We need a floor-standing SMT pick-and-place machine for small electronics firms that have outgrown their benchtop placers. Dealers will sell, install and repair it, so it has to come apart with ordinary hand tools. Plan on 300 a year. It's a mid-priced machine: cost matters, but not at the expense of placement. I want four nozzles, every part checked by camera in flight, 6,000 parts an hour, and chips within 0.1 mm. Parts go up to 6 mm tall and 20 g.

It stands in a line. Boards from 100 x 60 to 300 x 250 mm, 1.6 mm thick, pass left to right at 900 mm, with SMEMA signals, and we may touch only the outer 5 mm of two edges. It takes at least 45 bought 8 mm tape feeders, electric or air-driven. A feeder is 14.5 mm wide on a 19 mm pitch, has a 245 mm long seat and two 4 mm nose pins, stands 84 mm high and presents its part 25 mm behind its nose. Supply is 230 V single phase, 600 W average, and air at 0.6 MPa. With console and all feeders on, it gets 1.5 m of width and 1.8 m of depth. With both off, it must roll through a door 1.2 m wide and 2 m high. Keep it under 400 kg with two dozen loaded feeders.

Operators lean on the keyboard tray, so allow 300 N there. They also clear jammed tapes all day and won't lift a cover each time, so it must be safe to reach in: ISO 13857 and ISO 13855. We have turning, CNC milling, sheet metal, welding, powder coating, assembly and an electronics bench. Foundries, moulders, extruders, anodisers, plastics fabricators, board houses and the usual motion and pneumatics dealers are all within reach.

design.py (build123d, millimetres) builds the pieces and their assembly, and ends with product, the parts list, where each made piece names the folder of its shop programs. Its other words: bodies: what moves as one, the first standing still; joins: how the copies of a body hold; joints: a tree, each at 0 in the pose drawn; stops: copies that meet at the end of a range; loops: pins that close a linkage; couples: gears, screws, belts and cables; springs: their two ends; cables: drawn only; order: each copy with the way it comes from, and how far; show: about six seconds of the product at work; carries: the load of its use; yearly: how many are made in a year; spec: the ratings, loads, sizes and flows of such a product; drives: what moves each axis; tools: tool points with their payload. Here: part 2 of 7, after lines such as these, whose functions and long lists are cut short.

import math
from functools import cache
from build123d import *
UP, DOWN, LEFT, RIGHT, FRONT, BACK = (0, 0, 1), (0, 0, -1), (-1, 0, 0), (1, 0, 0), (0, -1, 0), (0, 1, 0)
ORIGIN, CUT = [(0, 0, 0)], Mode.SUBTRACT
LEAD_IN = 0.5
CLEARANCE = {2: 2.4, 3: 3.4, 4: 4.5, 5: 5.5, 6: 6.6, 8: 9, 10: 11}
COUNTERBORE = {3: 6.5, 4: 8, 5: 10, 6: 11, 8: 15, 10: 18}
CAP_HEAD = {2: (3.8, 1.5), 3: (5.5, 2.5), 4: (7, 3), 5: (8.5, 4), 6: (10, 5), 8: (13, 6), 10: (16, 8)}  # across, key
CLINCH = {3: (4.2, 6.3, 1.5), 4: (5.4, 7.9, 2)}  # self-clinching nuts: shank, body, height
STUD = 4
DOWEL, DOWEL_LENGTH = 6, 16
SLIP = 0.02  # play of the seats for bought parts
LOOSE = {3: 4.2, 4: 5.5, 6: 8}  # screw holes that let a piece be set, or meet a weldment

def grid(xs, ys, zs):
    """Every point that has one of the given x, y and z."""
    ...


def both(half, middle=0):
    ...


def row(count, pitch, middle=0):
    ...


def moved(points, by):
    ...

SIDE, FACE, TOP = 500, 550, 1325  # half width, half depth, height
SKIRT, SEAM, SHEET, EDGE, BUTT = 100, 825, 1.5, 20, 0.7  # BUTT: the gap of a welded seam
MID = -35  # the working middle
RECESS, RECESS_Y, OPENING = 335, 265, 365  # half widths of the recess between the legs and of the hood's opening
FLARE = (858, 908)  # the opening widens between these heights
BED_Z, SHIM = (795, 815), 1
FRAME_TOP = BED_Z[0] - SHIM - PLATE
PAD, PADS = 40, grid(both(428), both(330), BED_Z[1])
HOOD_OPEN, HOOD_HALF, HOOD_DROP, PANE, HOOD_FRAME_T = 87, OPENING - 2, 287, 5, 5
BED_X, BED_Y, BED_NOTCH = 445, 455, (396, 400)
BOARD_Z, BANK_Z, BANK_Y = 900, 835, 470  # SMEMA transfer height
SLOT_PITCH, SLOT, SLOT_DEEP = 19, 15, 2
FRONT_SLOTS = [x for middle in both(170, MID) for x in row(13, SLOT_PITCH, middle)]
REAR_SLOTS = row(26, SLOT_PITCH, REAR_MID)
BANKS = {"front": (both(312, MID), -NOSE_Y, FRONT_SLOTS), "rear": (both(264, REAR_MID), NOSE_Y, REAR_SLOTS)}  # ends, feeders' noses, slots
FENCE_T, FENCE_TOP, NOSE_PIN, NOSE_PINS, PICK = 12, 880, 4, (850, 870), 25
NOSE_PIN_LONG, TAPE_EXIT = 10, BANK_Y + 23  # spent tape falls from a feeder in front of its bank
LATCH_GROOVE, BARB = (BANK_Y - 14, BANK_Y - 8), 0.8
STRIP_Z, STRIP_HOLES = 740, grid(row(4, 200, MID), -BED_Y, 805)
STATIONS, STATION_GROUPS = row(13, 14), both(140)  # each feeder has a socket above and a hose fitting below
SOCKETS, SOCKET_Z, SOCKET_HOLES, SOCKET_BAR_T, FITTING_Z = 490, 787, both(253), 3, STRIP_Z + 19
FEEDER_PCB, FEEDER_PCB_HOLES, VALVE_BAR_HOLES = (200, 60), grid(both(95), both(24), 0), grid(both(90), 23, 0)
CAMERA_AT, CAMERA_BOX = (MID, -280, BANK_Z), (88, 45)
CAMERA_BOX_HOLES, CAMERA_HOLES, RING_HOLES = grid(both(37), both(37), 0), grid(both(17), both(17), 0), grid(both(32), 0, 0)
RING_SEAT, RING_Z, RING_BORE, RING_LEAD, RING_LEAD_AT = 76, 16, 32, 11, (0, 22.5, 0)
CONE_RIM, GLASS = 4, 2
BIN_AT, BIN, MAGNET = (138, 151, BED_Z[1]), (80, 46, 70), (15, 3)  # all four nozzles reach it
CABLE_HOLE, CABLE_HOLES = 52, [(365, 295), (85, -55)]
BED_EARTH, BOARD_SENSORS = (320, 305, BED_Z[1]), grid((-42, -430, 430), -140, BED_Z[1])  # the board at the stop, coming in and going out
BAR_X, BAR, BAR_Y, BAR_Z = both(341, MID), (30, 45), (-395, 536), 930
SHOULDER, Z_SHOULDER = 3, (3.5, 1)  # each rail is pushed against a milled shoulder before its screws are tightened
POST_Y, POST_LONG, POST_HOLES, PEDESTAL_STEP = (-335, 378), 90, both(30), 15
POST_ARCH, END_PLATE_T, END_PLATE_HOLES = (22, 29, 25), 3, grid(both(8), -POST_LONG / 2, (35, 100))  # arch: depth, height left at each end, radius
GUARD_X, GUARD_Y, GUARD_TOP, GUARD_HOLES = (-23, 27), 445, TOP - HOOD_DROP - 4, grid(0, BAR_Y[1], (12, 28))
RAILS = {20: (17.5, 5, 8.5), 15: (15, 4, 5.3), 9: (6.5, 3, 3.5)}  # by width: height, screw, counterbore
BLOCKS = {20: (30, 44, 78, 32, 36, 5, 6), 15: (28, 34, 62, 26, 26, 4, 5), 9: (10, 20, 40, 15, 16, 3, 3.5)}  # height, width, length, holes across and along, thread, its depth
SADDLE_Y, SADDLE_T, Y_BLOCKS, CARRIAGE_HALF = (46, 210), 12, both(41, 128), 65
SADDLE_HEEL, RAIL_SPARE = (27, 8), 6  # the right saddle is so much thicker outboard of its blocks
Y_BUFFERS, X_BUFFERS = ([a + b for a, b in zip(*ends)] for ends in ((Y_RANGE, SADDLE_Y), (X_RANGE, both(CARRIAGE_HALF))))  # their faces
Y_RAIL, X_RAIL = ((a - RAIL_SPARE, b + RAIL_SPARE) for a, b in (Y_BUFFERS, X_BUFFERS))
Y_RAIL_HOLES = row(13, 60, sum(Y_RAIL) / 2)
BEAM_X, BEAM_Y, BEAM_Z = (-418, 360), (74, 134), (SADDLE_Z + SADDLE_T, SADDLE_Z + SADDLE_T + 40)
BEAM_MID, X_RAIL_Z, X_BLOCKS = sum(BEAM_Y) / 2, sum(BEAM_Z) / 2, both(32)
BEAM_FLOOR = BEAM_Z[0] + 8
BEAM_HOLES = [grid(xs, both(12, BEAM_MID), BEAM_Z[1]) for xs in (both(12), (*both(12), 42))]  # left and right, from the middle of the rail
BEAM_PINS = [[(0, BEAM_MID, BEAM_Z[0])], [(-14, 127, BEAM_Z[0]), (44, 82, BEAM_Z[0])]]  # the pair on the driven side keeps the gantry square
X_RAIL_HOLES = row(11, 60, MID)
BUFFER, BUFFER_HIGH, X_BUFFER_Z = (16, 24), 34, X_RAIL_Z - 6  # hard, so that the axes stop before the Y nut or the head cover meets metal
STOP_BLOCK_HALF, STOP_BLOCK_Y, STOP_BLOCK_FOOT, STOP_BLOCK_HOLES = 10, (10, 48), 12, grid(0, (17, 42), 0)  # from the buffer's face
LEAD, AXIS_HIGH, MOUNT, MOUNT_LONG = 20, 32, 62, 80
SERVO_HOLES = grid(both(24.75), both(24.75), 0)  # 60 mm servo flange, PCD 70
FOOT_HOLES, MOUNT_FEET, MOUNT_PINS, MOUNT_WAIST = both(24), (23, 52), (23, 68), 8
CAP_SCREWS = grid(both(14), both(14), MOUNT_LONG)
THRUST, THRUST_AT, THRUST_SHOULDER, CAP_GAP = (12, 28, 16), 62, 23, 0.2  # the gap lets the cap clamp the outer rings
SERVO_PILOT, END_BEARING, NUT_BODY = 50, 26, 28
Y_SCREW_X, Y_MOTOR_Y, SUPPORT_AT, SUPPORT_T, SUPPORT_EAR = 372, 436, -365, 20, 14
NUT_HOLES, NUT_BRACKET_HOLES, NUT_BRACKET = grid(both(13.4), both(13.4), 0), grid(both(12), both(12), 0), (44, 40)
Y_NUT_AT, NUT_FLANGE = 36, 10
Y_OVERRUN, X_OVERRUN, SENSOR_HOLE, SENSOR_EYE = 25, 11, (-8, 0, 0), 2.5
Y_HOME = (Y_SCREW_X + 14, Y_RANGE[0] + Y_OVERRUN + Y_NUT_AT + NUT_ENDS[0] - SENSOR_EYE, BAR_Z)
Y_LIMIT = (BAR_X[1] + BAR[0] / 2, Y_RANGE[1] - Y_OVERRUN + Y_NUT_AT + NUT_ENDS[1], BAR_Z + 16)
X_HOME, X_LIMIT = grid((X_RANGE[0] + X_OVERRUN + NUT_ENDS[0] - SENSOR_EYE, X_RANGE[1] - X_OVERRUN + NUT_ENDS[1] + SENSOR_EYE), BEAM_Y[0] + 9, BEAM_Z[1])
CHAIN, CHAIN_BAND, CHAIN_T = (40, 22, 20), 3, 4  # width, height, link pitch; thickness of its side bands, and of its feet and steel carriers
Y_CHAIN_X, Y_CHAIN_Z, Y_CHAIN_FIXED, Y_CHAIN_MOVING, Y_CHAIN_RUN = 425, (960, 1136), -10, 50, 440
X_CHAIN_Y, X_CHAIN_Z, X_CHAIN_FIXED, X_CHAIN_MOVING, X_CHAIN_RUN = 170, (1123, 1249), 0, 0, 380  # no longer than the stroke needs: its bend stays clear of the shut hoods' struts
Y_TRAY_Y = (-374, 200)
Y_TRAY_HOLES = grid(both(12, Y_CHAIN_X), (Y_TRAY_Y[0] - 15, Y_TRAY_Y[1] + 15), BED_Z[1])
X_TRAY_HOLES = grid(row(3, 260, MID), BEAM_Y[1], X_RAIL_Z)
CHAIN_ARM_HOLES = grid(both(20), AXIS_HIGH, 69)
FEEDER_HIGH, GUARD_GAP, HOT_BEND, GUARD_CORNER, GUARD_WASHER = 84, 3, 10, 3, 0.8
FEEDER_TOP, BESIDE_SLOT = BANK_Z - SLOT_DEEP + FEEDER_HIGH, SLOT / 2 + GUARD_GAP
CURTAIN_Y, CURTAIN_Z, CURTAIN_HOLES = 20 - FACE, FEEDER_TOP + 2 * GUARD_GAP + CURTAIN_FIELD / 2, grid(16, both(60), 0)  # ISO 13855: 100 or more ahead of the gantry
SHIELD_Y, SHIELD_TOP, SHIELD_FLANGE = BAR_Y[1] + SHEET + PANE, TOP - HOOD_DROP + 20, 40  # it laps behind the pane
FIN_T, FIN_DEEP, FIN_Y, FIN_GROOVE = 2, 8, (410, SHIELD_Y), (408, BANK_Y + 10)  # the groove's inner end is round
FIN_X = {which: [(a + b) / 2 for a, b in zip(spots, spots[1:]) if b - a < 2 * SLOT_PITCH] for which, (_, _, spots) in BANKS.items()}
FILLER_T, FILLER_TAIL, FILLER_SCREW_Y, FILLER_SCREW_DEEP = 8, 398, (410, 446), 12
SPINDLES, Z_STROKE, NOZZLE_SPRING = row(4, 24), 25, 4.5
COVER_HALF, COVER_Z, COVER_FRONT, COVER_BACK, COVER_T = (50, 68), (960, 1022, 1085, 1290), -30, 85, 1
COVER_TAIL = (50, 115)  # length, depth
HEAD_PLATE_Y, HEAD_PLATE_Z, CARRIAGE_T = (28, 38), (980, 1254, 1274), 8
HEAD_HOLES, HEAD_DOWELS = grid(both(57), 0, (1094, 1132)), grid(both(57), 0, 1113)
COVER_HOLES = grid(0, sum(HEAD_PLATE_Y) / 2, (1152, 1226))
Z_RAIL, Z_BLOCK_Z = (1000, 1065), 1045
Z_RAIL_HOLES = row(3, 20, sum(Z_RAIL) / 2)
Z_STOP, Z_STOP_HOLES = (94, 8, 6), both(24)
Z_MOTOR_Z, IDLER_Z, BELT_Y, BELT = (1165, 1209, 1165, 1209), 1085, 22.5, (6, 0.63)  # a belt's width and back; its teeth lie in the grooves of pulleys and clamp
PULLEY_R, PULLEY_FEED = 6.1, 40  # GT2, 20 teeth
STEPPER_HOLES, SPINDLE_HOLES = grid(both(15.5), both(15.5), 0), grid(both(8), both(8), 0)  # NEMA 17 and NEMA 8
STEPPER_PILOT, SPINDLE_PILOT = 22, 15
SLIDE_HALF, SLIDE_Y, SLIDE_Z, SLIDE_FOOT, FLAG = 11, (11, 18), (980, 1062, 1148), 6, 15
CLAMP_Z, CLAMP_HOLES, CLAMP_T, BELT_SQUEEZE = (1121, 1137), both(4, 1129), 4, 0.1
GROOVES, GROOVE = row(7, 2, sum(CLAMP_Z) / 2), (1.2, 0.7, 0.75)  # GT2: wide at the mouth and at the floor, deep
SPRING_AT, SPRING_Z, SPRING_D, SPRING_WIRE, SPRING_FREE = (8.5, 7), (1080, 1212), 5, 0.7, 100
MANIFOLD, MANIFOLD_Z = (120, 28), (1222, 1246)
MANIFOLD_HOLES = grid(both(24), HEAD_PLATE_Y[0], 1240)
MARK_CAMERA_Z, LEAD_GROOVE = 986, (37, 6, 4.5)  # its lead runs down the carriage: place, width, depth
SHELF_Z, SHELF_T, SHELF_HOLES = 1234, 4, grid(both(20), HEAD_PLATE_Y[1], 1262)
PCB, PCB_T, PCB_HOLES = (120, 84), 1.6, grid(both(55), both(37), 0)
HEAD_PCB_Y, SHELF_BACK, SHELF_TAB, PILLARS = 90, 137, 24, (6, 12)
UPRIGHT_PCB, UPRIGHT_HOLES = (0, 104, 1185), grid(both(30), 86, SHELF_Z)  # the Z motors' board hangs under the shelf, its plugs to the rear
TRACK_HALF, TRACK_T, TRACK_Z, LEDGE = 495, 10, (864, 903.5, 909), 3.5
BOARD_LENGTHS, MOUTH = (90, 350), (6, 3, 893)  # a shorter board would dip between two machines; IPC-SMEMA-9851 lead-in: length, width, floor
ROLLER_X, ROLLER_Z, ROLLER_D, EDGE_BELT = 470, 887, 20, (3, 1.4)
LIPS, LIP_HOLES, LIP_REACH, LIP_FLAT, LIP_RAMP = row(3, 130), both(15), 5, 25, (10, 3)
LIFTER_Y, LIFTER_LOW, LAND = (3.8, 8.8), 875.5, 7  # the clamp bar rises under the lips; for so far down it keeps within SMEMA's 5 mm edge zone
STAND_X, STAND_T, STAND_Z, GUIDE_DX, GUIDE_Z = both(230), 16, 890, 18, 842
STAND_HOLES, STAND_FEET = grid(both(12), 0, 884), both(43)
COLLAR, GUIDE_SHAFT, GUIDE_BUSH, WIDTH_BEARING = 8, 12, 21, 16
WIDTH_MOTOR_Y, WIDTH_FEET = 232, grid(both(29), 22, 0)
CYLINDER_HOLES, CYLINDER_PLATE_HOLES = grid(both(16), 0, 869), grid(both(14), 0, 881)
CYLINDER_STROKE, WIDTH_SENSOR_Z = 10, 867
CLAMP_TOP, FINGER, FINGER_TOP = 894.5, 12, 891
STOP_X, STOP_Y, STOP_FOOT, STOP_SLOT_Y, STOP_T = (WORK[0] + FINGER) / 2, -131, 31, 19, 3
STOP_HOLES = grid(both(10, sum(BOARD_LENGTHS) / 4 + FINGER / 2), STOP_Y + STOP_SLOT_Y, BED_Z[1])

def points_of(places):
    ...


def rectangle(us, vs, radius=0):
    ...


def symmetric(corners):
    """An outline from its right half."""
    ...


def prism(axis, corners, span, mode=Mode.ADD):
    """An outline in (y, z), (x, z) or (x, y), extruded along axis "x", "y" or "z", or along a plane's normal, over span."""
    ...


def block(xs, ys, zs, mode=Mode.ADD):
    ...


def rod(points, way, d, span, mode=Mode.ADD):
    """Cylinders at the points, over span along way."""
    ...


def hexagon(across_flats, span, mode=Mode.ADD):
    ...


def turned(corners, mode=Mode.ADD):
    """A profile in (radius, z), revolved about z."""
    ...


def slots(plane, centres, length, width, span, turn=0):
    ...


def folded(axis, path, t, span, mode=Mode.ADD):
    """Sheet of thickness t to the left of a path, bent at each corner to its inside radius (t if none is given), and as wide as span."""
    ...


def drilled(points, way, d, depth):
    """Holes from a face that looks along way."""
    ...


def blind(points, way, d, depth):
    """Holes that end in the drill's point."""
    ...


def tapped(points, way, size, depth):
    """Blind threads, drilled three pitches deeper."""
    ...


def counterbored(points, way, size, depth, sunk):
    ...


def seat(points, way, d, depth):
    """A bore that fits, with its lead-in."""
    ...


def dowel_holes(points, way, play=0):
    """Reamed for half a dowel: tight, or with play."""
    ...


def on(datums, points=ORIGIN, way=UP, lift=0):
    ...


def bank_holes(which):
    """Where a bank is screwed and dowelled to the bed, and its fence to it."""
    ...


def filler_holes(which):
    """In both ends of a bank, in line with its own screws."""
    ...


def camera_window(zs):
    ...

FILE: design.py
@cache
def make_bed():
    (nx, ny), t = BED_NOTCH, BED_Z[1] - BED_Z[0]
    with BuildPart() as p:
        prism("z", symmetric([(nx, -BED_Y, 4), (nx, -ny, 8), (BED_X, -ny, 4), (BED_X, ny, 4), (nx, ny, 8), (nx, BED_Y, 4)]), BED_Z)
        camera_window(BED_Z)
        drilled([(*at, BED_Z[1]) for at in CABLE_HOLES], UP, CABLE_HOLE, t)
        counterbored(PADS, UP, 10, t, 11)
        drilled(moved(POST_SCREWS, (0, 0, t)), UP, CLEARANCE[8], t)
        dowel_holes(BED_DOWELS, UP)
        tapped([(x, y, BED_Z[1]) for which in BANKS for x, y, _ in bank_holes(which)[0]], UP, 6, 13.5)
        tapped(STAND_BASE_HOLES + WIDTH_BRACKET_HOLES + Y_TRAY_HOLES + STOP_HOLES, UP, 5, 12)
        drilled(BIN_MAGNETS, UP, MAGNET[0] + 0.1, MAGNET[1])
        tapped([BED_EARTH], UP, 4, 10)
        tapped(moved(BOARD_SENSORS, SENSOR_HOLE), UP, 3, 8)
        tapped(points_of(on(UNDER_BED, FEEDER_PCB_HOLES)), DOWN, 3, 7)
        tapped(STRIP_HOLES, FRONT, 4, 10)
        tapped([(x, -y, z) for x, y, z in STRIP_HOLES], BACK, 4, 10)
    return p.part


def bank(which):
    ends, nose, places = BANKS[which]
    out, t = math.copysign(1, nose), BANK_Z - BED_Z[1]
    screws, dowels, fence = bank_holes(which)
    block(ends, (nose, out * BANK_Y), (BED_Z[1], BANK_Z))
    with Locations(*grid(places, (nose + out * BANK_Y) / 2, BANK_Z)):
        Box(SLOT, BANK_Y - abs(nose), 2 * SLOT_DEEP, mode=CUT)
    block(ends, [out * y for y in LATCH_GROOVE], (BANK_Z - SLOT_DEEP - 1, BANK_Z), CUT)
    counterbored(screws, UP, 6, t, 7)
    drilled(moved(dowels, (0, 0, t)), UP, DOWEL + SLIP, t)
    tapped(fence, (0, -out, 0), 5, 12)
    slots(Plane.XY, [(x, out * sum(FIN_GROOVE) / 2) for x in FIN_X[which]], FIN_GROOVE[1] - FIN_GROOVE[0], FIN_T + 0.1, (BANK_Z - FIN_DEEP, BANK_Z), 90)


@cache
def make_front_bank():
    with BuildPart() as p:
        bank("front")
        camera_window((BED_Z[1], BANK_Z))
        drilled(moved(CAMERA_BOX_HOLES, CAMERA_AT), UP, 4, BANK_Z - BED_Z[1])
        tapped(filler_holes("front") + CAMERA_FILLER_HOLES, UP, 4, FILLER_SCREW_DEEP)
    return p.part


@cache
def make_rear_bank():
    with BuildPart() as p:
        bank("rear")
    return p.part


def fence(which):
    """Takes the two nose pins of each feeder: the upper hole locates it, and the upright slot below keeps it from rolling."""
    ends, nose, places = BANKS[which]
    out, wide = math.copysign(1, nose), NOSE_PIN + SLIP
    block(ends, (nose, nose - out * FENCE_T), (BED_Z[1], FENCE_TOP))
    seat(grid(places, nose, NOSE_PINS[1]), (0, out, 0), wide, FENCE_T)
    slots(Plane.XZ, [(x, NOSE_PINS[0]) for x in places], NOSE_PIN + 1, wide, sorted((-nose, out * (NOSE_PIN_LONG + 1) - nose)), 90)
    drilled(bank_holes(which)[2], (0, out, 0), CLEARANCE[5], FENCE_T)


@cache
def make_front_fence():
    with BuildPart() as p:
        fence("front")
    return p.part


@cache
def make_rear_fence():
    with BuildPart() as p:
        fence("rear")
    return p.part


@cache
def make_port_strip():
    y = -BED_Y - SHEET
    with BuildPart() as p:
        folded("x", [(y, BED_Z[1] - 1), (y, STRIP_Z), (-RECESS_Y - 1, STRIP_Z)], SHEET, both(RECESS - 1))
        prism("y", rectangle(both(SOCKETS / 2), both(7, SOCKET_Z), 1), (y, -BED_Y), CUT)
        rod(grid([middle + x for middle in STATION_GROUPS for x in STATIONS], -BED_Y, FITTING_Z), FRONT, 10, (0, SHEET), CUT)
        rod([hole for middle in STATION_GROUPS for hole in moved(VALVE_BAR_HOLES, (middle, -BED_Y, STRIP_Z))], UP, CLEARANCE[4], (0, SHEET), CUT)
        rod(moved(STRIP_HOLES, (-MID, 0, 0)), FRONT, CLEARANCE[4], (0, SHEET), CUT)
        rod(grid(SOCKET_HOLES, -BED_Y, SOCKET_Z), FRONT, CLEARANCE[3], (0, SHEET), CUT)
    return p.part


@cache
def make_socket_bar():
    """Fills the strip's window; the feeders' plugs pass through it into the boards' sockets."""
    with BuildPart() as p:
        prism("y", rectangle(both(SOCKET_HOLES[1] + 6), both(7.5), 2), (0, SOCKET_BAR_T))
        with Locations(*grid([middle + x for middle in STATION_GROUPS for x in STATIONS], 0, -0.5)):
            Box(10.5, 2 * SOCKET_BAR_T, 7, mode=CUT)
        drilled(grid(SOCKET_HOLES, 0, 0), FRONT, 3, SOCKET_BAR_T)
    return p.part


@cache
def make_feeder_board():
    with BuildPart() as p:
        block(both(FEEDER_PCB[0] / 2), both(FEEDER_PCB[1] / 2), (0, PCB_T))
        rod(FEEDER_PCB_HOLES, UP, 3.2, (0, PCB_T), CUT)
    return p.part


@cache
def make_camera_housing():
    wide, high = CAMERA_BOX
    with BuildPart() as p:
        prism("z", rectangle(both(wide / 2), both(wide / 2), 5), (0, high))
        seat(grid(0, 0, high), UP, RING_SEAT, CONE_RIM + GLASS)
        drilled(grid(0, 0, high), UP, RING_SEAT - 2, high - RING_Z)
        drilled(grid(0, 0, high), UP, RING_BORE, high)
        counterbored(moved(CAMERA_BOX_HOLES, (0, 0, high)), UP, 4, high, 15)
        drilled(RING_HOLES, DOWN, 3, RING_Z)
        tapped(CAMERA_HOLES, DOWN, 3, 7)
        drilled([RING_LEAD_AT], DOWN, RING_LEAD, RING_Z)
    return p.part


@cache
def make_light_cone():
    """The white diffuser that the ring light shines through; it lies under the cover glass."""
    r, mouth = RING_SEAT / 2 - 0.15, RING_BORE / 2
    with BuildPart() as p:
        turned([(r - 4, 0), (r, 0), (r, LEAD_IN - CONE_RIM), (r - LEAD_IN, -CONE_RIM), (r - 5, -CONE_RIM), (mouth + 3, -16), (mouth, -16), (mouth, -15)])
    return p.part


@cache
def make_ring_light():
    with BuildPart() as p:
        rod(ORIGIN, UP, RING_SEAT - 4, (0, PCB_T))
        rod(ORIGIN, UP, RING_BORE, (0, PCB_T), CUT)
        rod(RING_HOLES, UP, 3.2, (0, PCB_T), CUT)
    return p.part


@cache
def make_reject_bin():
    """A channel whose ends are welded in all round; it lifts off its magnets."""
    long, wide, high = BIN
    with BuildPart() as p:
        folded("y", [(-long / 2, high), (-long / 2, 0), (long / 2, 0), (long / 2, high)], SHEET, both(wide / 2))
    return p.part


@cache
def make_bin_end():
    with BuildPart() as p:
        prism("y", symmetric([(BIN[0] / 2 - SHEET, SHEET, SHEET), (BIN[0] / 2 - SHEET, BIN[2])]), both(SHEET / 2))
    return p.part


# ---- Clear guards and fins; they leave no slot over 20 wide, which ISO 13857 allows 120 from what moves
def between_cheeks():
    """Trims a guard to the flared opening."""
    foot, top = RECESS - GUARD_GAP, OPENING - GUARD_GAP
    outline = symmetric([(foot, FRAME_TOP), (foot, FLARE[0], HOT_BEND), (top, FLARE[1], HOT_BEND), (top, TOP)])
    prism("y", [(MID + x, *rest) for x, *rest in outline], both(FACE), Mode.INTERSECT)


@cache
def make_rear_shield():
    """Shuts the opening under the rear pane, but for a window for the rear feeders and the fins between them."""
    low = BED_Z[1]
    with BuildPart() as p:
        folded("x", [(BANK_Y + GUARD_GAP, low), (SHIELD_Y, low, HOT_BEND), (SHIELD_Y, SHIELD_TOP, HOT_BEND), (SHIELD_Y - SHIELD_FLANGE, SHIELD_TOP)], PANE, both(OPENING, MID))
        between_cheeks()
        prism("y", rectangle((REAR_SLOTS[0] - BESIDE_SLOT, REAR_SLOTS[-1] + BESIDE_SLOT), (FRAME_TOP, FEEDER_TOP + GUARD_GAP), GUARD_CORNER), (BANK_Y, FACE), CUT)
        drilled(points_of(ON_SHIELD), BACK, LOOSE[4], PANE)
    return p.part


@cache
def make_fin():
    """Stands between two slots, as high as a feeder and out to the guards, so that an empty slot lets no hand in."""
    (inner, outer), low, under, edge = FIN_Y, BANK_Z - FIN_DEEP, BED_Z[1] + GUARD_GAP, BANK_Y + 0.5
    with BuildPart() as p:
        prism("x", [(inner, low), (edge, low), (edge, under), (outer, under, 5), (outer, FEEDER_TOP, 5), (BANK_Y, FEEDER_TOP, 10), (inner, BANK_Z + 10, 3)], both(FIN_T / 2))
    return p.part


def filler(xs, screw_holes):
    """Shuts a gap beside the front feeders, from the bank up to the light curtain."""
    y = CURTAIN_Y - FILLER_T / 2
    folded("x", [(y, FEEDER_TOP), (y, BANK_Z, HOT_BEND), (-FILLER_TAIL, BANK_Z)], FILLER_T, xs)
    between_cheeks()
    fillet(edges().filter_by(Axis.Y).group_by(Axis.Z)[-1], GUARD_CORNER)
    rod(screw_holes, UP, LOOSE[4], (0, FILLER_T), CUT)


@cache
def make_left_filler():
    with BuildPart() as p:
        filler((MID - OPENING, FRONT_SLOTS[0] - BESIDE_SLOT), filler_holes("front")[:2])
    return p.part


@cache
def make_right_filler():
    with BuildPart() as p:
        filler((FRONT_SLOTS[-1] + BESIDE_SLOT, MID + OPENING), filler_holes("front")[2:])
    return p.part


@cache
def make_camera_filler():
    with BuildPart() as p:
        filler((FRONT_SLOTS[12] + BESIDE_SLOT, FRONT_SLOTS[13] - BESIDE_SLOT), CAMERA_FILLER_HOLES)
    return p.part


# ---- Gantry
def post(xs):
    high = BAR_Z - BED_Z[1]
    block(xs, both(POST_LONG / 2), (0, high))
    tapped(grid(0, POST_HOLES, high), UP, 8, 20)
    dowel_holes(grid(0, 0, high), UP)
    dowel_holes(ORIGIN, DOWN, SLIP)
    tapped(END_PLATE_HOLES, FRONT, 4, 9)


@cache
def make_post():
    deep, end, r = POST_ARCH
    with BuildPart() as p:
        post(both(BAR[0] / 2))
        prism("x", rectangle((POST_LONG / 2 - deep, POST_LONG), (end, BAR_Z - BED_Z[1] - end), r), both(BAR[0]), CUT)
        tapped(grid(0, POST_HOLES, 0), DOWN, 8, 20)
    return p.part


@cache
def make_end_plate():
    with BuildPart() as p:
        prism("y", rectangle(both(BAR[0] / 2), (15, BAR_Z - BED_Z[1] - 1), 2), (-POST_LONG / 2 - END_PLATE_T, -POST_LONG / 2))
        rod(END_PLATE_HOLES, FRONT, CLEARANCE[4], (0, END_PLATE_T), CUT)
    return p.part


@cache
def make_pedestal():
    """A post that also carries the Y screw's motor mount or its end support."""
    x, high = Y_SCREW_X - BAR_X[1], BAR_Z - BED_Z[1]
    with BuildPart() as p:
        post((-BAR[0] / 2, x + MOUNT / 2))
        block((BED_NOTCH[0] - 1 - BAR_X[1], x + MOUNT), both(POST_LONG), (0, PEDESTAL_STEP), CUT)  # passes over leg and deck
        dowel_holes(grid(x, [Y_MOTOR_Y - POST_Y[1] - f for f in MOUNT_PINS] + [SUPPORT_AT - POST_Y[0]], high), UP)
        tapped(grid(x / 2, POST_HOLES, 0), DOWN, 8, 20)
        tapped(grid(both(FOOT_HOLES[1], x), [Y_MOTOR_Y - POST_Y[1] - f for f in MOUNT_FEET] + [SUPPORT_AT - POST_Y[0]], high), UP, 5, 13)
        tapped(grid(Y_HOME[0] - BAR_X[1], Y_HOME[1] - POST_Y[0] + SENSOR_HOLE[0], high), UP, 3, 8)
    return p.part


def stop_block_holes(faces):
    return [face + out * y for face, out in zip(faces, (-1, 1)) for _, y, _ in STOP_BLOCK_HOLES]


@cache
def make_y_bar():
    with BuildPart() as p:
        block(both(BAR[0] / 2), BAR_Y, (0, BAR[1]))
        block((20 / 2, BAR[0] / 2), BAR_Y, (BAR[1], BAR[1] + SHOULDER))
        counterbored(grid(0, [y + dy for y in POST_Y for dy in POST_HOLES], BAR[1]), UP, 8, BAR[1], 11)
        tapped(grid(0, Y_RAIL_HOLES, BAR[1]), UP, 5, 13)
        tapped(grid(0, stop_block_holes(Y_BUFFERS), BAR[1]), UP, 5, 10)
        tapped(GUARD_HOLES, BACK, 4, 8)
        tapped(grid(BAR[0] / 2, Y_LIMIT[1], Y_LIMIT[2] - SENSOR_HOLE[0] - BAR_Z), RIGHT, 3, 7)
        dowel_holes(grid(0, POST_Y, 0), DOWN, SLIP)
    return p.part


@cache
def make_stop_block():  # holds a buffer up to saddle or carriage, clear of the guide blocks' end caps
    xs, face = both(STOP_BLOCK_HALF), BUFFER[1]
    with BuildPart() as p:
        block(xs, STOP_BLOCK_Y, (0, STOP_BLOCK_FOOT))
        block(xs, (face, face + 12), (0, BUFFER_HIGH + 9))
        rod(STOP_BLOCK_HOLES, UP, CLEARANCE[5], (0, STOP_BLOCK_FOOT), CUT)
        drilled(grid(0, face, BUFFER_HIGH), FRONT, 5, 12)
    return p.part


def guard(hand):
    """Covers the rear end of a Y rail, where saddle and buffer meet, against the opening under the hood; hand points to the middle."""
    out, side, back = hand * GUARD_X[0], hand * (GUARD_X[1] + SHEET), BAR_Y[1] + SHEET
    folded("z", [(side, GUARD_Y), (side, back), (out, back)][::hand], SHEET, (0, GUARD_TOP - BAR_Z))
    rod(GUARD_HOLES, BACK, CLEARANCE[4], (0, SHEET), CUT)


@cache
def make_left_guard():
    with BuildPart() as p:
        guard(1)
    return p.part


@cache
def make_right_guard():
    with BuildPart() as p:
        guard(-1)
    return p.part


def saddle(k, corners, heel=0):
    prism("z", corners, (-heel, SADDLE_T))
    counterbored([(x, y + dy, SADDLE_T) for y in Y_BLOCKS for x, dy, _ in block_holes(20)], UP, 5, SADDLE_T, 5.5)
    drilled([(x, y, SADDLE_T) for x, y, _ in BEAM_HOLES[k]], UP, 6, SADDLE_T + heel)
    seat([(x, y, SADDLE_T) for x, y, _ in BEAM_PINS[k]], UP, DOWEL, SADDLE_T + heel)


@cache
def make_left_saddle():
    with BuildPart() as p:
        saddle(0, rectangle(both(BLOCKS[20][1] / 2 + 1), SADDLE_Y, 3))
    return p.part


@cache
def make_right_saddle():
    """Its thick heel carries the Y nut close in front of the beam, and takes two more of the beam's screws."""
    half, x, nose, (edge, heel) = BLOCKS[20][1] / 2 + 1, Y_SCREW_X - BAR_X[1], Y_NUT_AT - 22, SADDLE_HEEL
    with BuildPart() as p:
        saddle(1, [(-half, SADDLE_Y[1], 3), (-half, SADDLE_Y[0], 3), (x - 24, SADDLE_Y[0], 8), (x - 24, nose, 3), (x + 24, nose, 3), (x + 24, BEAM_MID, 20), (half, 165, 8), (half, SADDLE_Y[1], 3)], heel)
        block((-half, edge), (nose, SADDLE_Y[1]), (-heel, 0), CUT)
        counterbored(moved(NUT_BRACKET_HOLES, (x, Y_NUT_AT, SADDLE_T)), UP, 5, SADDLE_T + heel, 5.5)
    return p.part


def over_rails(sides):
    return [point for x, points in zip(BAR_X, sides) for point in moved(points, (x, 0, 0))]


@cache
def make_beam():
    high = BEAM_Z[1] - BEAM_Z[0]
    with BuildPart() as p:
        block(BEAM_X, BEAM_Y, BEAM_Z)
        block(X_RAIL, (BEAM_Y[0] - SHOULDER, BEAM_Y[0]), (BEAM_Z[0], X_RAIL_Z - 15 / 2))
        for x in row(4, 142, MID):
            prism("z", rectangle(both(66, x), (BEAM_Y[0] + 18, BEAM_Y[1] - 14), 7), (BEAM_FLOOR, BEAM_Z[1]), CUT)
        counterbored(over_rails(BEAM_HOLES), UP, 6, high, 11)
        tapped(grid([BEAM_X[1] - f for f in MOUNT_FEET] + [SUPPORT_AT], both(FOOT_HOLES[1], BEAM_MID), BEAM_Z[1]), UP, 5, 13)
        tapped(moved([X_HOME], SENSOR_HOLE) + moved([X_LIMIT], [-v for v in SENSOR_HOLE]), UP, 3, 8)
        tapped(grid(X_RAIL_HOLES, BEAM_Y[0], X_RAIL_Z), FRONT, 4, 12)
        tapped(grid(stop_block_holes(X_BUFFERS), BEAM_Y[0], X_BUFFER_Z), FRONT, 5, 10)
        tapped(X_TRAY_HOLES, BACK, 4, 9)
        dowel_holes(over_rails(BEAM_PINS), DOWN, SLIP)
        dowel_holes(grid([BEAM_X[1] - f for f in MOUNT_PINS] + [SUPPORT_AT], BEAM_MID, BEAM_Z[1]), UP)
    return p.part


@cache
def make_motor_mount():
    """Carries servo and thrust bearings in line; the open waist lets a key reach coupling and lock nut."""
    with BuildPart() as p:
        block(both(MOUNT / 2), both(AXIS_HIGH), (0, MOUNT_LONG))
        seat(ORIGIN, DOWN, SERVO_PILOT + SLIP, 4)
        drilled(ORIGIN, DOWN, 36, THRUST_AT - 4)
        drilled(ORIGIN, DOWN, THRUST_SHOULDER, MOUNT_LONG)
        seat(grid(0, 0, MOUNT_LONG), UP, THRUST[1], MOUNT_LONG - THRUST_AT)
        block(both(MOUNT / 2), (MOUNT_WAIST, AXIS_HIGH), (MOUNT_FEET[0] - 6, THRUST_AT - 4), CUT)
        tapped(SERVO_HOLES, DOWN, 5, 11)
        tapped(CAP_SCREWS, UP, 4, 11)
        tapped(CHAIN_ARM_HOLES, BACK, 4, 9)
        drilled(grid(FOOT_HOLES, MOUNT_WAIST, MOUNT_FEET), BACK, CLEARANCE[5], AXIS_HIGH + MOUNT_WAIST)
        dowel_holes(grid(0, -AXIS_HIGH, MOUNT_PINS), FRONT, SLIP)
    return p.part


@cache
def make_bearing_cap():
    spigot, r = MOUNT_LONG + CAP_GAP - THRUST_AT - THRUST[2], THRUST[1] / 2 - 0.05
    with BuildPart() as p:
        turned([(11, -spigot), (r - LEAD_IN, -spigot), (r, LEAD_IN - spigot), (r, 0), (25, 0), (25, 5.5), (24.5, 6), (11, 6)])
        rod(moved(CAP_SCREWS, (0, 0, -MOUNT_LONG)), UP, CLEARANCE[4], (0, 6), CUT)
    return p.part


@cache
def make_end_support():
    with BuildPart() as p:
        prism("z", symmetric([(30, -AXIS_HIGH), (30, -SUPPORT_EAR), (16.5, -SUPPORT_EAR, 3.2), (16.5, 17, 8)]), both(SUPPORT_T / 2))
        seat(grid(0, 0, -SUPPORT_T / 2), DOWN, END_BEARING + SLIP, 12)  # the bearing floats
        drilled(grid(0, 0, -SUPPORT_T / 2), DOWN, 21, SUPPORT_T)
        drilled(grid(FOOT_HOLES, -SUPPORT_EAR, 0), BACK, CLEARANCE[5], AXIS_HIGH - SUPPORT_EAR)
        dowel_holes(grid(0, -AXIS_HIGH, 0), FRONT, SLIP)
    return p.part


def nut_bracket(reach):
    """The ball nut's housing; its mounting face lies reach from the screw."""
    wide, long = NUT_BRACKET
    prism("z", [(-wide / 2, reach), (-wide / 2, -wide / 2, 5), (wide / 2, -wide / 2, 5), (wide / 2, reach)], both(long / 2))
    seat(grid(0, 0, long / 2), UP, NUT_BODY + SLIP, long)
    tapped(moved(NUT_HOLES, (0, 0, long / 2)), UP, 5, 12)
    tapped([(x, reach, z) for x, z, _ in NUT_BRACKET_HOLES], BACK, 5, 12)


@cache
def make_y_nut_bracket():
    with BuildPart() as p:
        nut_bracket(Y_NUT_REACH)
    return p.part


@cache
def make_x_nut_bracket():
    with BuildPart() as p:
        nut_bracket(X_NUT_REACH)
    return p.part


@cache
def make_y_chain_tray():
    (front, back), z, top = Y_TRAY_Y, BED_Z[1] + CHAIN_T, Y_CHAIN_Z[0] - CHAIN[1] / 2
    with BuildPart() as p:
        folded("x", [(back + 26, z), (back, z), (back, top), (front, top), (front, z), (front - 26, z)], CHAIN_T, both(CHAIN[0] / 2, Y_CHAIN_X))
        rod(Y_TRAY_HOLES, UP, CLEARANCE[5], (0, CHAIN_T), CUT)
        drilled(Y_CHAIN_HOLES[0], UP, 4, CHAIN_T)
    return p.part


@cache
def make_chain_arm():
    """Takes the moving end of the Y chain from the X motor mount."""
    x, z = BEAM_X[1] - CHAIN_ARM_HOLES[0][2], Y_CHAIN_Z[1] - CHAIN[1] / 2
    with BuildPart() as p:
        prism("z", [(x - 10, BEAM_MID + 28, 4), (x - 10, BEAM_MID - 28, 4), (Y_CHAIN_X - 24, Y_CHAIN_MOVING, 4), (Y_CHAIN_X + 24, Y_CHAIN_MOVING, 4), (Y_CHAIN_X + 24, BEAM_MID + 28, 4)], (z - CHAIN_T, z))
        drilled(grid(x, both(CHAIN_ARM_HOLES[1][0], BEAM_MID), z), UP, CLEARANCE[4], CHAIN_T)
        drilled(Y_CHAIN_HOLES[1], UP, 4, CHAIN_T)
    return p.part


@cache
def make_x_chain_tray():
    top = X_CHAIN_Z[0] - CHAIN[1] / 2
    with BuildPart() as p:
        folded("x", [(X_CHAIN_Y + 26, top), (BEAM_Y[1], top), (BEAM_Y[1], BEAM_Z[0] + 8)], 2, (BEAM_X[0] + 14, BEAM_X[1] - MOUNT_LONG - 12))
        slots(Plane.XZ, [(x, 1080) for x in row(5, 120, MID - 20)], 100, 26, (-BEAM_Y[1] - 2, -BEAM_Y[1]))
        rod(X_TRAY_HOLES, BACK, CLEARANCE[4], (0, 2), CUT)
        drilled(X_CHAIN_HOLES[0], UP, CLINCH[4][0], 2)
    return p.part


# ---- Head
@cache
def make_carriage():
    front, zs, (x, wide, deep) = HEAD_PLATE_Y[1], (BEAM_Z[0] + 1, 1141), LEAD_GROOVE
    with BuildPart() as p:
        prism("y", rectangle(both(CARRIAGE_HALF), zs, 3), (front, front + CARRIAGE_T))
        block(both(wide / 2, x), (front, front + deep), zs, CUT)
        counterbored(X_BLOCK_HOLES, FRONT, 4, CARRIAGE_T, 4.5)
        counterbored(X_NUT_HOLES, FRONT, 5, CARRIAGE_T, 5.2)
        drilled(moved(HEAD_HOLES, (0, front, 0)), FRONT, 5, CARRIAGE_T)
        seat(moved(HEAD_DOWELS, (0, front, 0)), FRONT, DOWEL, CARRIAGE_T)
    return p.part

@cache
def make_head_plate():
    (front, back), (low, shoulder, high) = HEAD_PLATE_Y, HEAD_PLATE_Z
    t, narrow, wide = back - front, COVER_HALF[0] - COVER_T - 1, COVER_HALF[1] - COVER_T
    with BuildPart() as p:
        prism("y", symmetric([(narrow, low, 3), (narrow, COVER_Z[1], 8), (wide, COVER_Z[2] + 4, 3), (wide, shoulder, 3), (42, shoulder, 8), (42, high, 3)]), HEAD_PLATE_Y)  # leads pass over its shoulders
        for x in SPINDLES:
            block((x + 9 / 2, x + 9 / 2 + Z_SHOULDER[0]), (front - Z_SHOULDER[1], front), Z_RAIL)
        drilled([(x, front, z) for x, z in zip(SPINDLES, Z_MOTOR_Z)], FRONT, STEPPER_PILOT + 1, t)
        drilled(Z_MOTOR_HOLES, FRONT, LOOSE[3], t)  # a motor shifts to tension its belt
        drilled(Z_MOTOR_HOLES, FRONT, COUNTERBORE[3], 3.5)
        drilled(grid(SPINDLES, front, Z_RAIL_HOLES + [IDLER_Z]) + grid(Z_STOP_HOLES, front, Z_STOP_Z) + Z_SENSOR_HOLES, FRONT, 3, t)
        drilled(MARK_CAMERA_HOLES, FRONT, CLEARANCE[3], t)
        drilled(MANIFOLD_HOLES + moved(SHELF_HOLES, (0, -t, 0)), FRONT, 4, t)
        drilled(moved(HEAD_HOLES, (0, front, 0)), FRONT, CLEARANCE[5], t)
        drilled(moved(HEAD_DOWELS, (0, front, 0)), FRONT, DOWEL + SLIP, t)
        for hand in (1, -1):
            tapped(moved(COVER_HOLES, (hand * wide, 0, 0)), (hand, 0, 0), 3, 5)
    return p.part


@cache
def make_z_stop():
    long, wide, t = Z_STOP
    with BuildPart() as p:
        block(both(long / 2), both(wide / 2), (0, t))
        drilled(grid(Z_STOP_HOLES, 0, t), UP, CLEARANCE[3], t)
    return p.part


@cache
def make_slide():
    """Carries one spindle; its arm reaches up to the belt, and ends in the home sensor's flag."""
    (front, back), (low, shoulder, top) = SLIDE_Y, SLIDE_Z
    with BuildPart() as p:
        prism("y", [(-SLIDE_HALF, low), (SLIDE_HALF, low), (SLIDE_HALF, CLAMP_Z[1] + 2, 6), (FLAG, top - 4), (FLAG, top), (PULLEY_R, top), (PULLEY_R, shoulder, 6), (-SLIDE_HALF, shoulder)], SLIDE_Y)
        block(both(SLIDE_HALF), (-SLIDE_HALF, front), (low, low + SLIDE_FOOT))
        block((PULLEY_R + BELT[1] - BELT_SQUEEZE, SLIDE_HALF), (back, BELT_Y + 4), CLAMP_Z)
        drilled(grid(0, 0, low), DOWN, SPINDLE_PILOT + SLIP, SLIDE_FOOT)
        drilled(moved(SPINDLE_HOLES, (0, 0, low)), DOWN, CLEARANCE[2], SLIDE_FOOT)
        drilled([(x, back, Z_BLOCK_Z + z) for x, z, _ in block_holes(9)], BACK, CLEARANCE[3], back - front)
        drilled(grid(SLIDE_HALF, sum(SLIDE_Y) / 2, CLAMP_HOLES), RIGHT, CLEARANCE[2], SLIDE_HALF - PULLEY_R)
        drilled(grid(SPRING_AT[0], back, SPRING_Z[0] - 1), BACK, 2, back - front)
    return p.part


def clamp_section():
    """The belt clamp's outline in (x, z): seven of the belt's teeth lie in its grooves."""
    (low, high), (mouth, floor, deep) = CLAMP_Z, GROOVE
    grooves = [(PULLEY_R - sunk, z + dz / 2) for z in GROOVES for sunk, dz in ((0, -mouth), (deep, -floor), (deep, floor), (0, mouth))]
    return [(PULLEY_R - CLAMP_T, high), (PULLEY_R - CLAMP_T, low), (PULLEY_R, low), *grooves, (PULLEY_R, high)]


@cache
def make_belt_clamp():
    with BuildPart() as p:
        prism("y", clamp_section(), (SLIDE_Y[0], BELT_Y + 4))
        drilled(grid(PULLEY_R, sum(SLIDE_Y) / 2, CLAMP_HOLES), RIGHT, 2, CLAMP_T)
    return p.part


@cache
def make_z_spring():
    with BuildPart() as p:
        rod(ORIGIN, UP, SPRING_D, (0, SPRING_Z[1] - SPRING_Z[0]))
        rod(ORIGIN, UP, SPRING_D - 2 * SPRING_WIRE, (0, SPRING_Z[1] - SPRING_Z[0]), CUT)
    return p.part


@cache
def make_manifold():
    """Shares the air among the four ejectors, and anchors the return springs."""
    (long, deep), (low, high), back = MANIFOLD, MANIFOLD_Z, HEAD_PLATE_Y[0]
    with BuildPart() as p:
        block(both(long / 2), (back - deep, back), MANIFOLD_Z)
        drilled(MANIFOLD_HOLES, BACK, CLEARANCE[4], deep)
        drilled(GALLERY[1:], RIGHT, 8.5, long)
        for end, way in zip(GALLERY, (LEFT, RIGHT)):
            drilled([end], way, 10, 6.5)
        blind([MANIFOLD_INLET], UP, 6.75, high - GALLERY_Z)
        drilled([MANIFOLD_INLET], UP, 8, 7)
        tapped(SPRING_ANCHORS, DOWN, 3, 6)
        blind(grid(SPINDLES, MANIFOLD_Y, high), UP, 3.5, high - GALLERY_Z)
        tapped(EJECTOR_HOLES, UP, 3, 7)
    return p.part


@cache
def make_shelf():
    """Carries the head's boards and, on its tab, the moving end of the X chain."""
    back, top, half, end = HEAD_PLATE_Y[1], SHELF_Z + SHELF_T, PCB[0] / 2 + 3, X_CHAIN_Y + 22
    front = back + 2 * SHELF_T + 1
    with BuildPart() as p:
        folded("x", [(back, HEAD_PLATE_Z[2]), (back, SHELF_Z), (SHELF_BACK, SHELF_Z)], SHELF_T, both(40))
        prism("z", symmetric([(half, front, 3), (half, SHELF_BACK, 3), (SHELF_TAB, SHELF_BACK, 6), (SHELF_TAB, end, 3)]), (SHELF_Z, top))
        rod(SHELF_HOLES, BACK, CLEARANCE[4], (0, SHELF_T), CUT)
        drilled(moved(PCB_HOLES, (0, HEAD_PCB_Y, top)), UP, 3, SHELF_T)
        drilled([(x, y, top) for x, y, _ in X_CHAIN_HOLES[1] + UPRIGHT_HOLES], UP, 4, SHELF_T)
    return p.part


@cache
def make_board_bracket():
    _, y, z = UPRIGHT_PCB
    with BuildPart() as p:
        folded("x", [(y, z - PCB[1] / 2), (y, SHELF_Z), (UPRIGHT_HOLES[0][1] - 6, SHELF_Z)], SHELF_T, both(PCB[0] / 2))
        prism("y", rectangle(both(44), both(26, z - 4), 8), (y - SHELF_T, y), CUT)
        drilled([(x, y, z + dz) for x, dz, _ in PCB_HOLES], BACK, 3, SHELF_T)
        drilled(UPRIGHT_HOLES, UP, CLEARANCE[4], SHELF_T)
    return p.part


@cache
def make_stepper_board():
    with BuildPart() as p:
        block(both(PCB[0] / 2), both(PCB[1] / 2), (0, PCB_T))
        rod(PCB_HOLES, UP, 3.2, (0, PCB_T), CUT)
    return p.part


@cache
def make_head_cover():
    (narrow, wide), (low, chin, cheek_z, top), t = COVER_HALF, COVER_Z, COVER_T
    front, back, brow = COVER_FRONT, HEAD_PLATE_Y[1], 12
    with BuildPart() as p:
        prism("y", symmetric([(narrow - 2 * t, low), (narrow - 2 * t, chin), (wide - 2 * t, cheek_z), (wide - 2 * t, top - brow)]), (front, front + t))
        folded("x", [(COVER_BACK, top), (front, top, brow - t), (front, top - 40)], t, both(wide - 2 * t))
        folded("z", [(-narrow, back), (-narrow, front), (narrow, front), (narrow, back)], t, (low, chin - 2))
        folded("z", [(-wide, COVER_BACK), (-wide, front), (wide, front), (wide, COVER_BACK)], t, (cheek_z + 2, top - brow))
        for hand in (1, -1):
            prism("x", [(front + brow, top - brow - 1), (front + brow + 8, top - 1), (COVER_BACK, top - 1), (COVER_BACK, top - brow - 1)], (hand * (wide - t), hand * wide))
            start, end = Vector(hand * (narrow - 2 * t), front, chin), Vector(hand * (wide - 2 * t), front, cheek_z)
            slope = Plane(start, Vector(BACK).cross(end - start), end - start)
            folded(slope, [(-hand * 8, 0), (hand * 2 * t, 0), (hand * 2 * t, back - front)][::hand], t, (22, (end - start).length - 1))
            drilled(moved(COVER_HOLES, (hand * wide, 0, 0)), (hand, 0, 0), CLEARANCE[3], t)
        prism("x", rectangle((back + CARRIAGE_T, COVER_BACK + 10), (cheek_z - 10, Z_MOTOR_Z[0] - 22), 4), both(wide), CUT)  # passes the screw and its mount
        slots(Plane.YZ, [(y, 1255) for y in row(7, 11, 30)], 52, 4.5, both(wide), 55)
        slots(Plane.YZ, [(y, z) for y in row(5, 11, 10) for z in (1180, 1205)], 22, 4.5, both(wide), -55)
        slots(Plane.XZ, [(x, 1004) for x in SPINDLES], 20, 5.5, (-front - t, -front), 90)
    return p.part


@cache
def make_cover_tail():
    """Carries the cover on over the boards."""
    wide, top, (long, deep) = COVER_HALF[1], COVER_Z[3], COVER_TAIL
    with BuildPart() as p:
        folded("y", [(wide, top - deep), (wide, top), (-wide, top), (-wide, top - deep)], COVER_T, (COVER_BACK, COVER_BACK + long))
    return p.part


# ---- Conveyor
@cache
def make_track():
    """A conveyor rail: the belt's upper run lies on its ledge, and its ends are flared to lead a board in."""
    (low, top, boss), belt_z, (long, wide, floor) = TRACK_Z, ROLLER_Z + ROLLER_D / 2, MOUTH
    with BuildPart() as p:
        prism("y", symmetric([(TRACK_HALF, low, 3), (TRACK_HALF, boss, 3), (ROLLER_X - 26, boss, 3), (ROLLER_X - 36, top, 8)]), (-TRACK_T, 0))
        prism("y", rectangle(both(ROLLER_X - 26), (belt_z - 6, belt_z), 2), (0, LEDGE))
        for hand in (1, -1):
            prism("z", [(hand * (TRACK_HALF - long), 0), (hand * TRACK_HALF, 0), (hand * TRACK_HALF, -wide)], (floor, boss), CUT)
        drilled(grid(ROLLER_X, 0, ROLLER_Z), BACK, STEPPER_PILOT + 0.1, TRACK_T)
        counterbored(TRACK_MOTOR_HOLES, BACK, 3, TRACK_T, 3.5)
        drilled(grid(-ROLLER_X, 0, ROLLER_Z), BACK, 5, TRACK_T)
        drilled([p for x in STAND_X for p in moved(STAND_HOLES, (x, 0, 0))], BACK, 4, TRACK_T)
        drilled(CYLINDER_HOLES, BACK, 3, TRACK_T)
        tapped(grid([x + dx for x in LIPS for dx in LIP_HOLES], -TRACK_T / 2, top), UP, 3, 7)
    return p.part


@cache
def make_lip():
    """Its ends are turned up, so that a bowed board runs under it."""
    run, rise = LIP_RAMP
    with BuildPart() as p:
        folded("y", [(-LIP_FLAT - run, rise), (-LIP_FLAT, 0), (LIP_FLAT, 0), (LIP_FLAT + run, rise)], 2, (-TRACK_T, LIP_REACH))
        rod(grid(LIP_HOLES, -TRACK_T / 2, 0), UP, CLEARANCE[3], (0, 2), CUT)
    return p.part


@cache
def make_drive_roller():
    r, bore = ROLLER_D / 2, (5 + SLIP) / 2
    with BuildPart() as p:
        turned([(bore, 0), (r, 0), (r, LEDGE), (r + 1, LEDGE), (r + 1, 5.5), (7, 5.5), (7, 12), (6.5, 12.5), (bore, 12.5)])
        drilled(grid(0, -7, 9), FRONT, 3, 7)
    return p.part


@cache
def make_idler_roller():
    r, bore = ROLLER_D / 2, (16 + SLIP) / 2  # a 625 bearing is bonded in with retaining compound
    with BuildPart() as p:
        turned([(bore + 0.3, 0), (r, 0), (r, LEDGE), (r + 1, LEDGE), (r + 1, 6), (7, 6), (7, 5.3), (bore, 5.3), (bore, 0.3)])
    return p.part


@cache
def make_stand():
    low, ys = BED_Z[1], both(STAND_T / 2)
    with BuildPart() as p:
        prism("y", symmetric([(50, low), (50, low + 15), (33, low + 15, 7), (33, STAND_Z, 6)]), ys)
        drilled(grid(-GUIDE_DX, ys[0], GUIDE_Z), FRONT, GUIDE_SHAFT + SLIP, STAND_T)
        seat(grid(GUIDE_DX, ys[0], GUIDE_Z), FRONT, WIDTH_BEARING + SLIP, STAND_T)
        tapped(grid(SENSOR_HOLE[0], ys[0], WIDTH_SENSOR_Z), FRONT, 3, 8)
        drilled(moved(STAND_HOLES, (0, ys[0], 0)), FRONT, CLEARANCE[4], STAND_T)
        drilled(grid(STAND_FEET, 0, low + 15), UP, CLEARANCE[5], 15)
        drilled(grid(-33, 0, GUIDE_Z), LEFT, 4, 33 - GUIDE_DX)
    return p.part


@cache
def make_carrier():
    ys = both(STAND_T / 2)
    with BuildPart() as p:
        prism("y", rectangle(both(35), (GUIDE_Z - 17, STAND_Z), 6), ys)
        seat(grid(-GUIDE_DX, ys[0], GUIDE_Z), FRONT, GUIDE_BUSH + SLIP, STAND_T)
        drilled(grid(GUIDE_DX, ys[0], GUIDE_Z), FRONT, 10.4, STAND_T)
        drilled(grid(GUIDE_DX, ys[0], both(8, GUIDE_Z)), FRONT, 3, STAND_T)
        drilled(moved(STAND_HOLES, (0, ys[0], 0)), FRONT, CLEARANCE[4], STAND_T)
    return p.part


@cache
def make_width_bracket():
    high = GUIDE_Z - BED_Z[1]
    with BuildPart() as p:
        folded("x", [(-2, high + 23), (-2, 0), (34, 0)], 2, both(37))
        drilled(grid(0, -2, high), FRONT, STEPPER_PILOT + 0.3, 2)
        drilled([(x, -2, high + z) for x, z, _ in STEPPER_HOLES], FRONT, CLEARANCE[3], 2)
        rod(WIDTH_FEET, UP, CLEARANCE[5], (0, 2), CUT)
    return p.part


@cache
def make_clamp_bar():
    with BuildPart() as p:
        block(both(140), LIFTER_Y, (LIFTER_LOW, CLAMP_TOP))
        block(both(140), (LIP_REACH, LIFTER_Y[1]), (CLAMP_TOP - LAND, CLAMP_TOP), CUT)
        rod(CYLINDER_PLATE_HOLES, BACK, 3, LIFTER_Y, CUT)
    return p.part


@cache
def make_stop_finger():
    ys = (LIFTER_Y[1] - 3, LIFTER_Y[1])
    with BuildPart() as p:
        prism("y", symmetric([(20, LIFTER_LOW, 2), (20, 886, 2), (FINGER / 2, 886, 2), (FINGER / 2, FINGER_TOP, 1)]), ys)
        rod(CYLINDER_PLATE_HOLES, BACK, 3, ys, CUT)
    return p.part


@cache
def make_stop_bracket():
    z, t = BED_Z[1], STOP_T
    slot = (BOARD_LENGTHS[1] - BOARD_LENGTHS[0]) / 2 + math.dist(*STOP_HOLES) + CLEARANCE[5]
    with BuildPart() as p:
        folded("x", [(-STOP_FOOT, z), (0, z), (0, CYLINDER_HOLES[0][2] + 5)], t, both(21))
        prism("z", rectangle(both(round(slot / 2) + 8), (-STOP_FOOT, -2 * t - 1), 3), (z, z + t))
        slots(Plane.XY, [(0, -STOP_SLOT_Y)], slot, CLEARANCE[5], (z, z + t))
        drilled(CYLINDER_HOLES, BACK, 3, t)
    return p.part


# ---- Standard parts
@cache
def cap_screw(size, length):
    across, key = CAP_HEAD[size]
    with BuildPart() as p:
        turned([(0, -length), (0.38 * size, -length), (size / 2, 0.12 * size - length), (size / 2, 0), (across / 2, 0), (across / 2, 0.9 * size), (across / 2 - 0.1 * size, size), (0, size)])
        hexagon(key, (0.45 * size, size), CUT)
    return p.part


@cache
def button_screw(size, length):
    with BuildPart() as p:
        turned([(0, -length), (0.38 * size, -length), (size / 2, 0.12 * size - length), (size / 2, 0), (0.95 * size, 0), (0.95 * size, 0.1 * size), (0.8 * size, 0.3 * size), (0.42 * size, 0.55 * size), (0, 0.55 * size)])
        hexagon(0.62 * size, (0.2 * size, size), CUT)
    return p.part


@cache
def set_screw(size, length):
    with BuildPart() as p:
        rod(ORIGIN, UP, size, (-length, 0))
        hexagon(size / 2, (-size / 2, 0), CUT)
    return p.part


@cache
def shoulder_screw(d, shoulder, size, thread, head=10):
    with BuildPart() as p:
        rod(ORIGIN, UP, size, (-thread, 0))
        rod(ORIGIN, UP, d, (0, shoulder))
        rod(ORIGIN, UP, head, (shoulder, shoulder + 3))
        hexagon(size * 0.6, (shoulder + 1, shoulder + 3), CUT)
    return p.part


@cache
def nut(size, across_flats, high):
    with BuildPart() as p:
        hexagon(across_flats, (0, high))
        rod(ORIGIN, UP, size, (0, high), CUT)
    return p.part


@cache
def ring(inner, outer, high):
    with BuildPart() as p:
        rod(ORIGIN, UP, outer, (0, high))
        if inner:
            rod(ORIGIN, UP, inner, (0, high), CUT)
    return p.part


@cache
def stepped(*steps, bore=0):
    """A round part from steps (diameter, from, to)."""
    with BuildPart() as p:
        for d, *span in steps:
            rod(ORIGIN, UP, d, span)
        if bore:
            rod(ORIGIN, UP, bore, both(1000), CUT)
    return p.part


def clinch_nut(size):
    return stepped((CLINCH[size][0], -0.9, 0), (CLINCH[size][1], 0, CLINCH[size][2]), bore=size)


@cache
def stud():
    with BuildPart() as p:
        turned([(0, 0), (STUD / 2, 0), (STUD / 2, 9.5), (STUD / 2 - 0.45, 10), (0, 10)])
    return p.part


@cache
def dowel():
    with BuildPart() as p:
        rod(ORIGIN, UP, DOWEL, (0, DOWEL_LENGTH))
        chamfer(p.edges().filter_by(GeomType.CIRCLE), 0.6)
    return p.part


@cache
def diamond_pin():
    """The second dowel of a pair: its upper half is relieved along x, toward the first."""
    with BuildPart() as p:
        rod(ORIGIN, UP, DOWEL - SLIP, (0, DOWEL_LENGTH))
        chamfer(p.edges().filter_by(GeomType.CIRCLE), 0.6)
        for hand in (1, -1):
            prism("z", [(hand * 0.4, -4), (hand * 2.4, 0), (hand * 0.4, 4), (hand * 4, 4), (hand * 4, -4)], (DOWEL_LENGTH / 2, DOWEL_LENGTH), CUT)
    return p.part


@cache
def pillar(length, thread):
    with BuildPart() as p:
        hexagon(5, (0, length))
        rod(ORIGIN, UP, 3, (-thread, 0))
        drilled(grid(0, 0, length), UP, 3, min(length - 0.5, 8))
    return p.part


# ---- Guides and drives
def block_holes(width):
    high, _, _, across, along, _, _ = BLOCKS[width]
    return grid(both(across / 2), both(along / 2), high)


def rail_section(width, play=0):
    """A profile rail with a ball groove in each flank."""
    w, h = width / 2 + play, RAILS[width][0]
    return symmetric([(w, 0), (w, 0.45 * h), (w - 0.12 * h, 0.55 * h), (w - 0.12 * h, 0.7 * h), (w, 0.8 * h), (w, h + play)])


@cache
def profile_rail(width, length, count, pitch):
    high, size, sunk = RAILS[width]
    with BuildPart() as p:
        prism("y", rail_section(width), both(length / 2))
        drilled(grid(0, row(count, pitch), high), UP, CLEARANCE[size], high)
        drilled(grid(0, row(count, pitch), high), UP, CAP_HEAD[size][0] + 0.6, sunk)
    return p.part


@cache
def guide_block(width):
    high, wide, long, _, _, size, deep = BLOCKS[width]
    low = 0.27 * RAILS[width][0]
    with BuildPart() as p:
        block(both(wide / 2), both(long / 3), (low, high))
        block(both(wide / 2 - 0.4), both(long / 2), (low, high - 0.5))  # end caps with wipers
        prism("y", rail_section(width, 0.03), both(long / 2), CUT)
        drilled(block_holes(width), UP, size, deep)
    return p.part


@cache
def servo():
    with BuildPart() as p:
        prism("z", rectangle(both(30), both(30), 4), (-7, 0))
        prism("z", symmetric([(18, -30), (18, -19), (30, -19), (30, 19), (18, 19), (18, 30)]), (-86, -7))
        prism("z", rectangle(both(27), both(27), 20), (-110, -86))  # encoder
        rod(ORIGIN, UP, SERVO_PILOT, (0, 3))
        for z in (-70, -98):  # power and encoder sockets
            block((24, 36), both(7), both(8, z))
        drilled(SERVO_HOLES, UP, CLEARANCE[5], 7)
        drilled(grid(0, 0, 3), UP, 14.06, 73)
    return p.part


@cache
def coupling(d, length, bores):
    with BuildPart() as p:
        rod(ORIGIN, UP, d, (0, length))
        for z in both(2, length / 2):  # disc packs
            turned(rectangle((d / 2 - 2, d), both(0.6, z)), CUT)
        rod(ORIGIN, UP, bores[0], (0, length / 2), CUT)
        rod(ORIGIN, UP, bores[1], (length / 2, length), CUT)
    return p.part


def ball_screw(reach):
    """reach: from the motor's flange to the middle of the end support."""
    end = reach - SUPPORT_T / 2 + 2
    return stepped((10, 34, 50), (THRUST[0], 50, THRUST_AT + THRUST[2]), (16, THRUST_AT + THRUST[2], end), (10, end, end + 8), (8, end + 8, end + 9.05), (10, end + 9.05, end + 12))
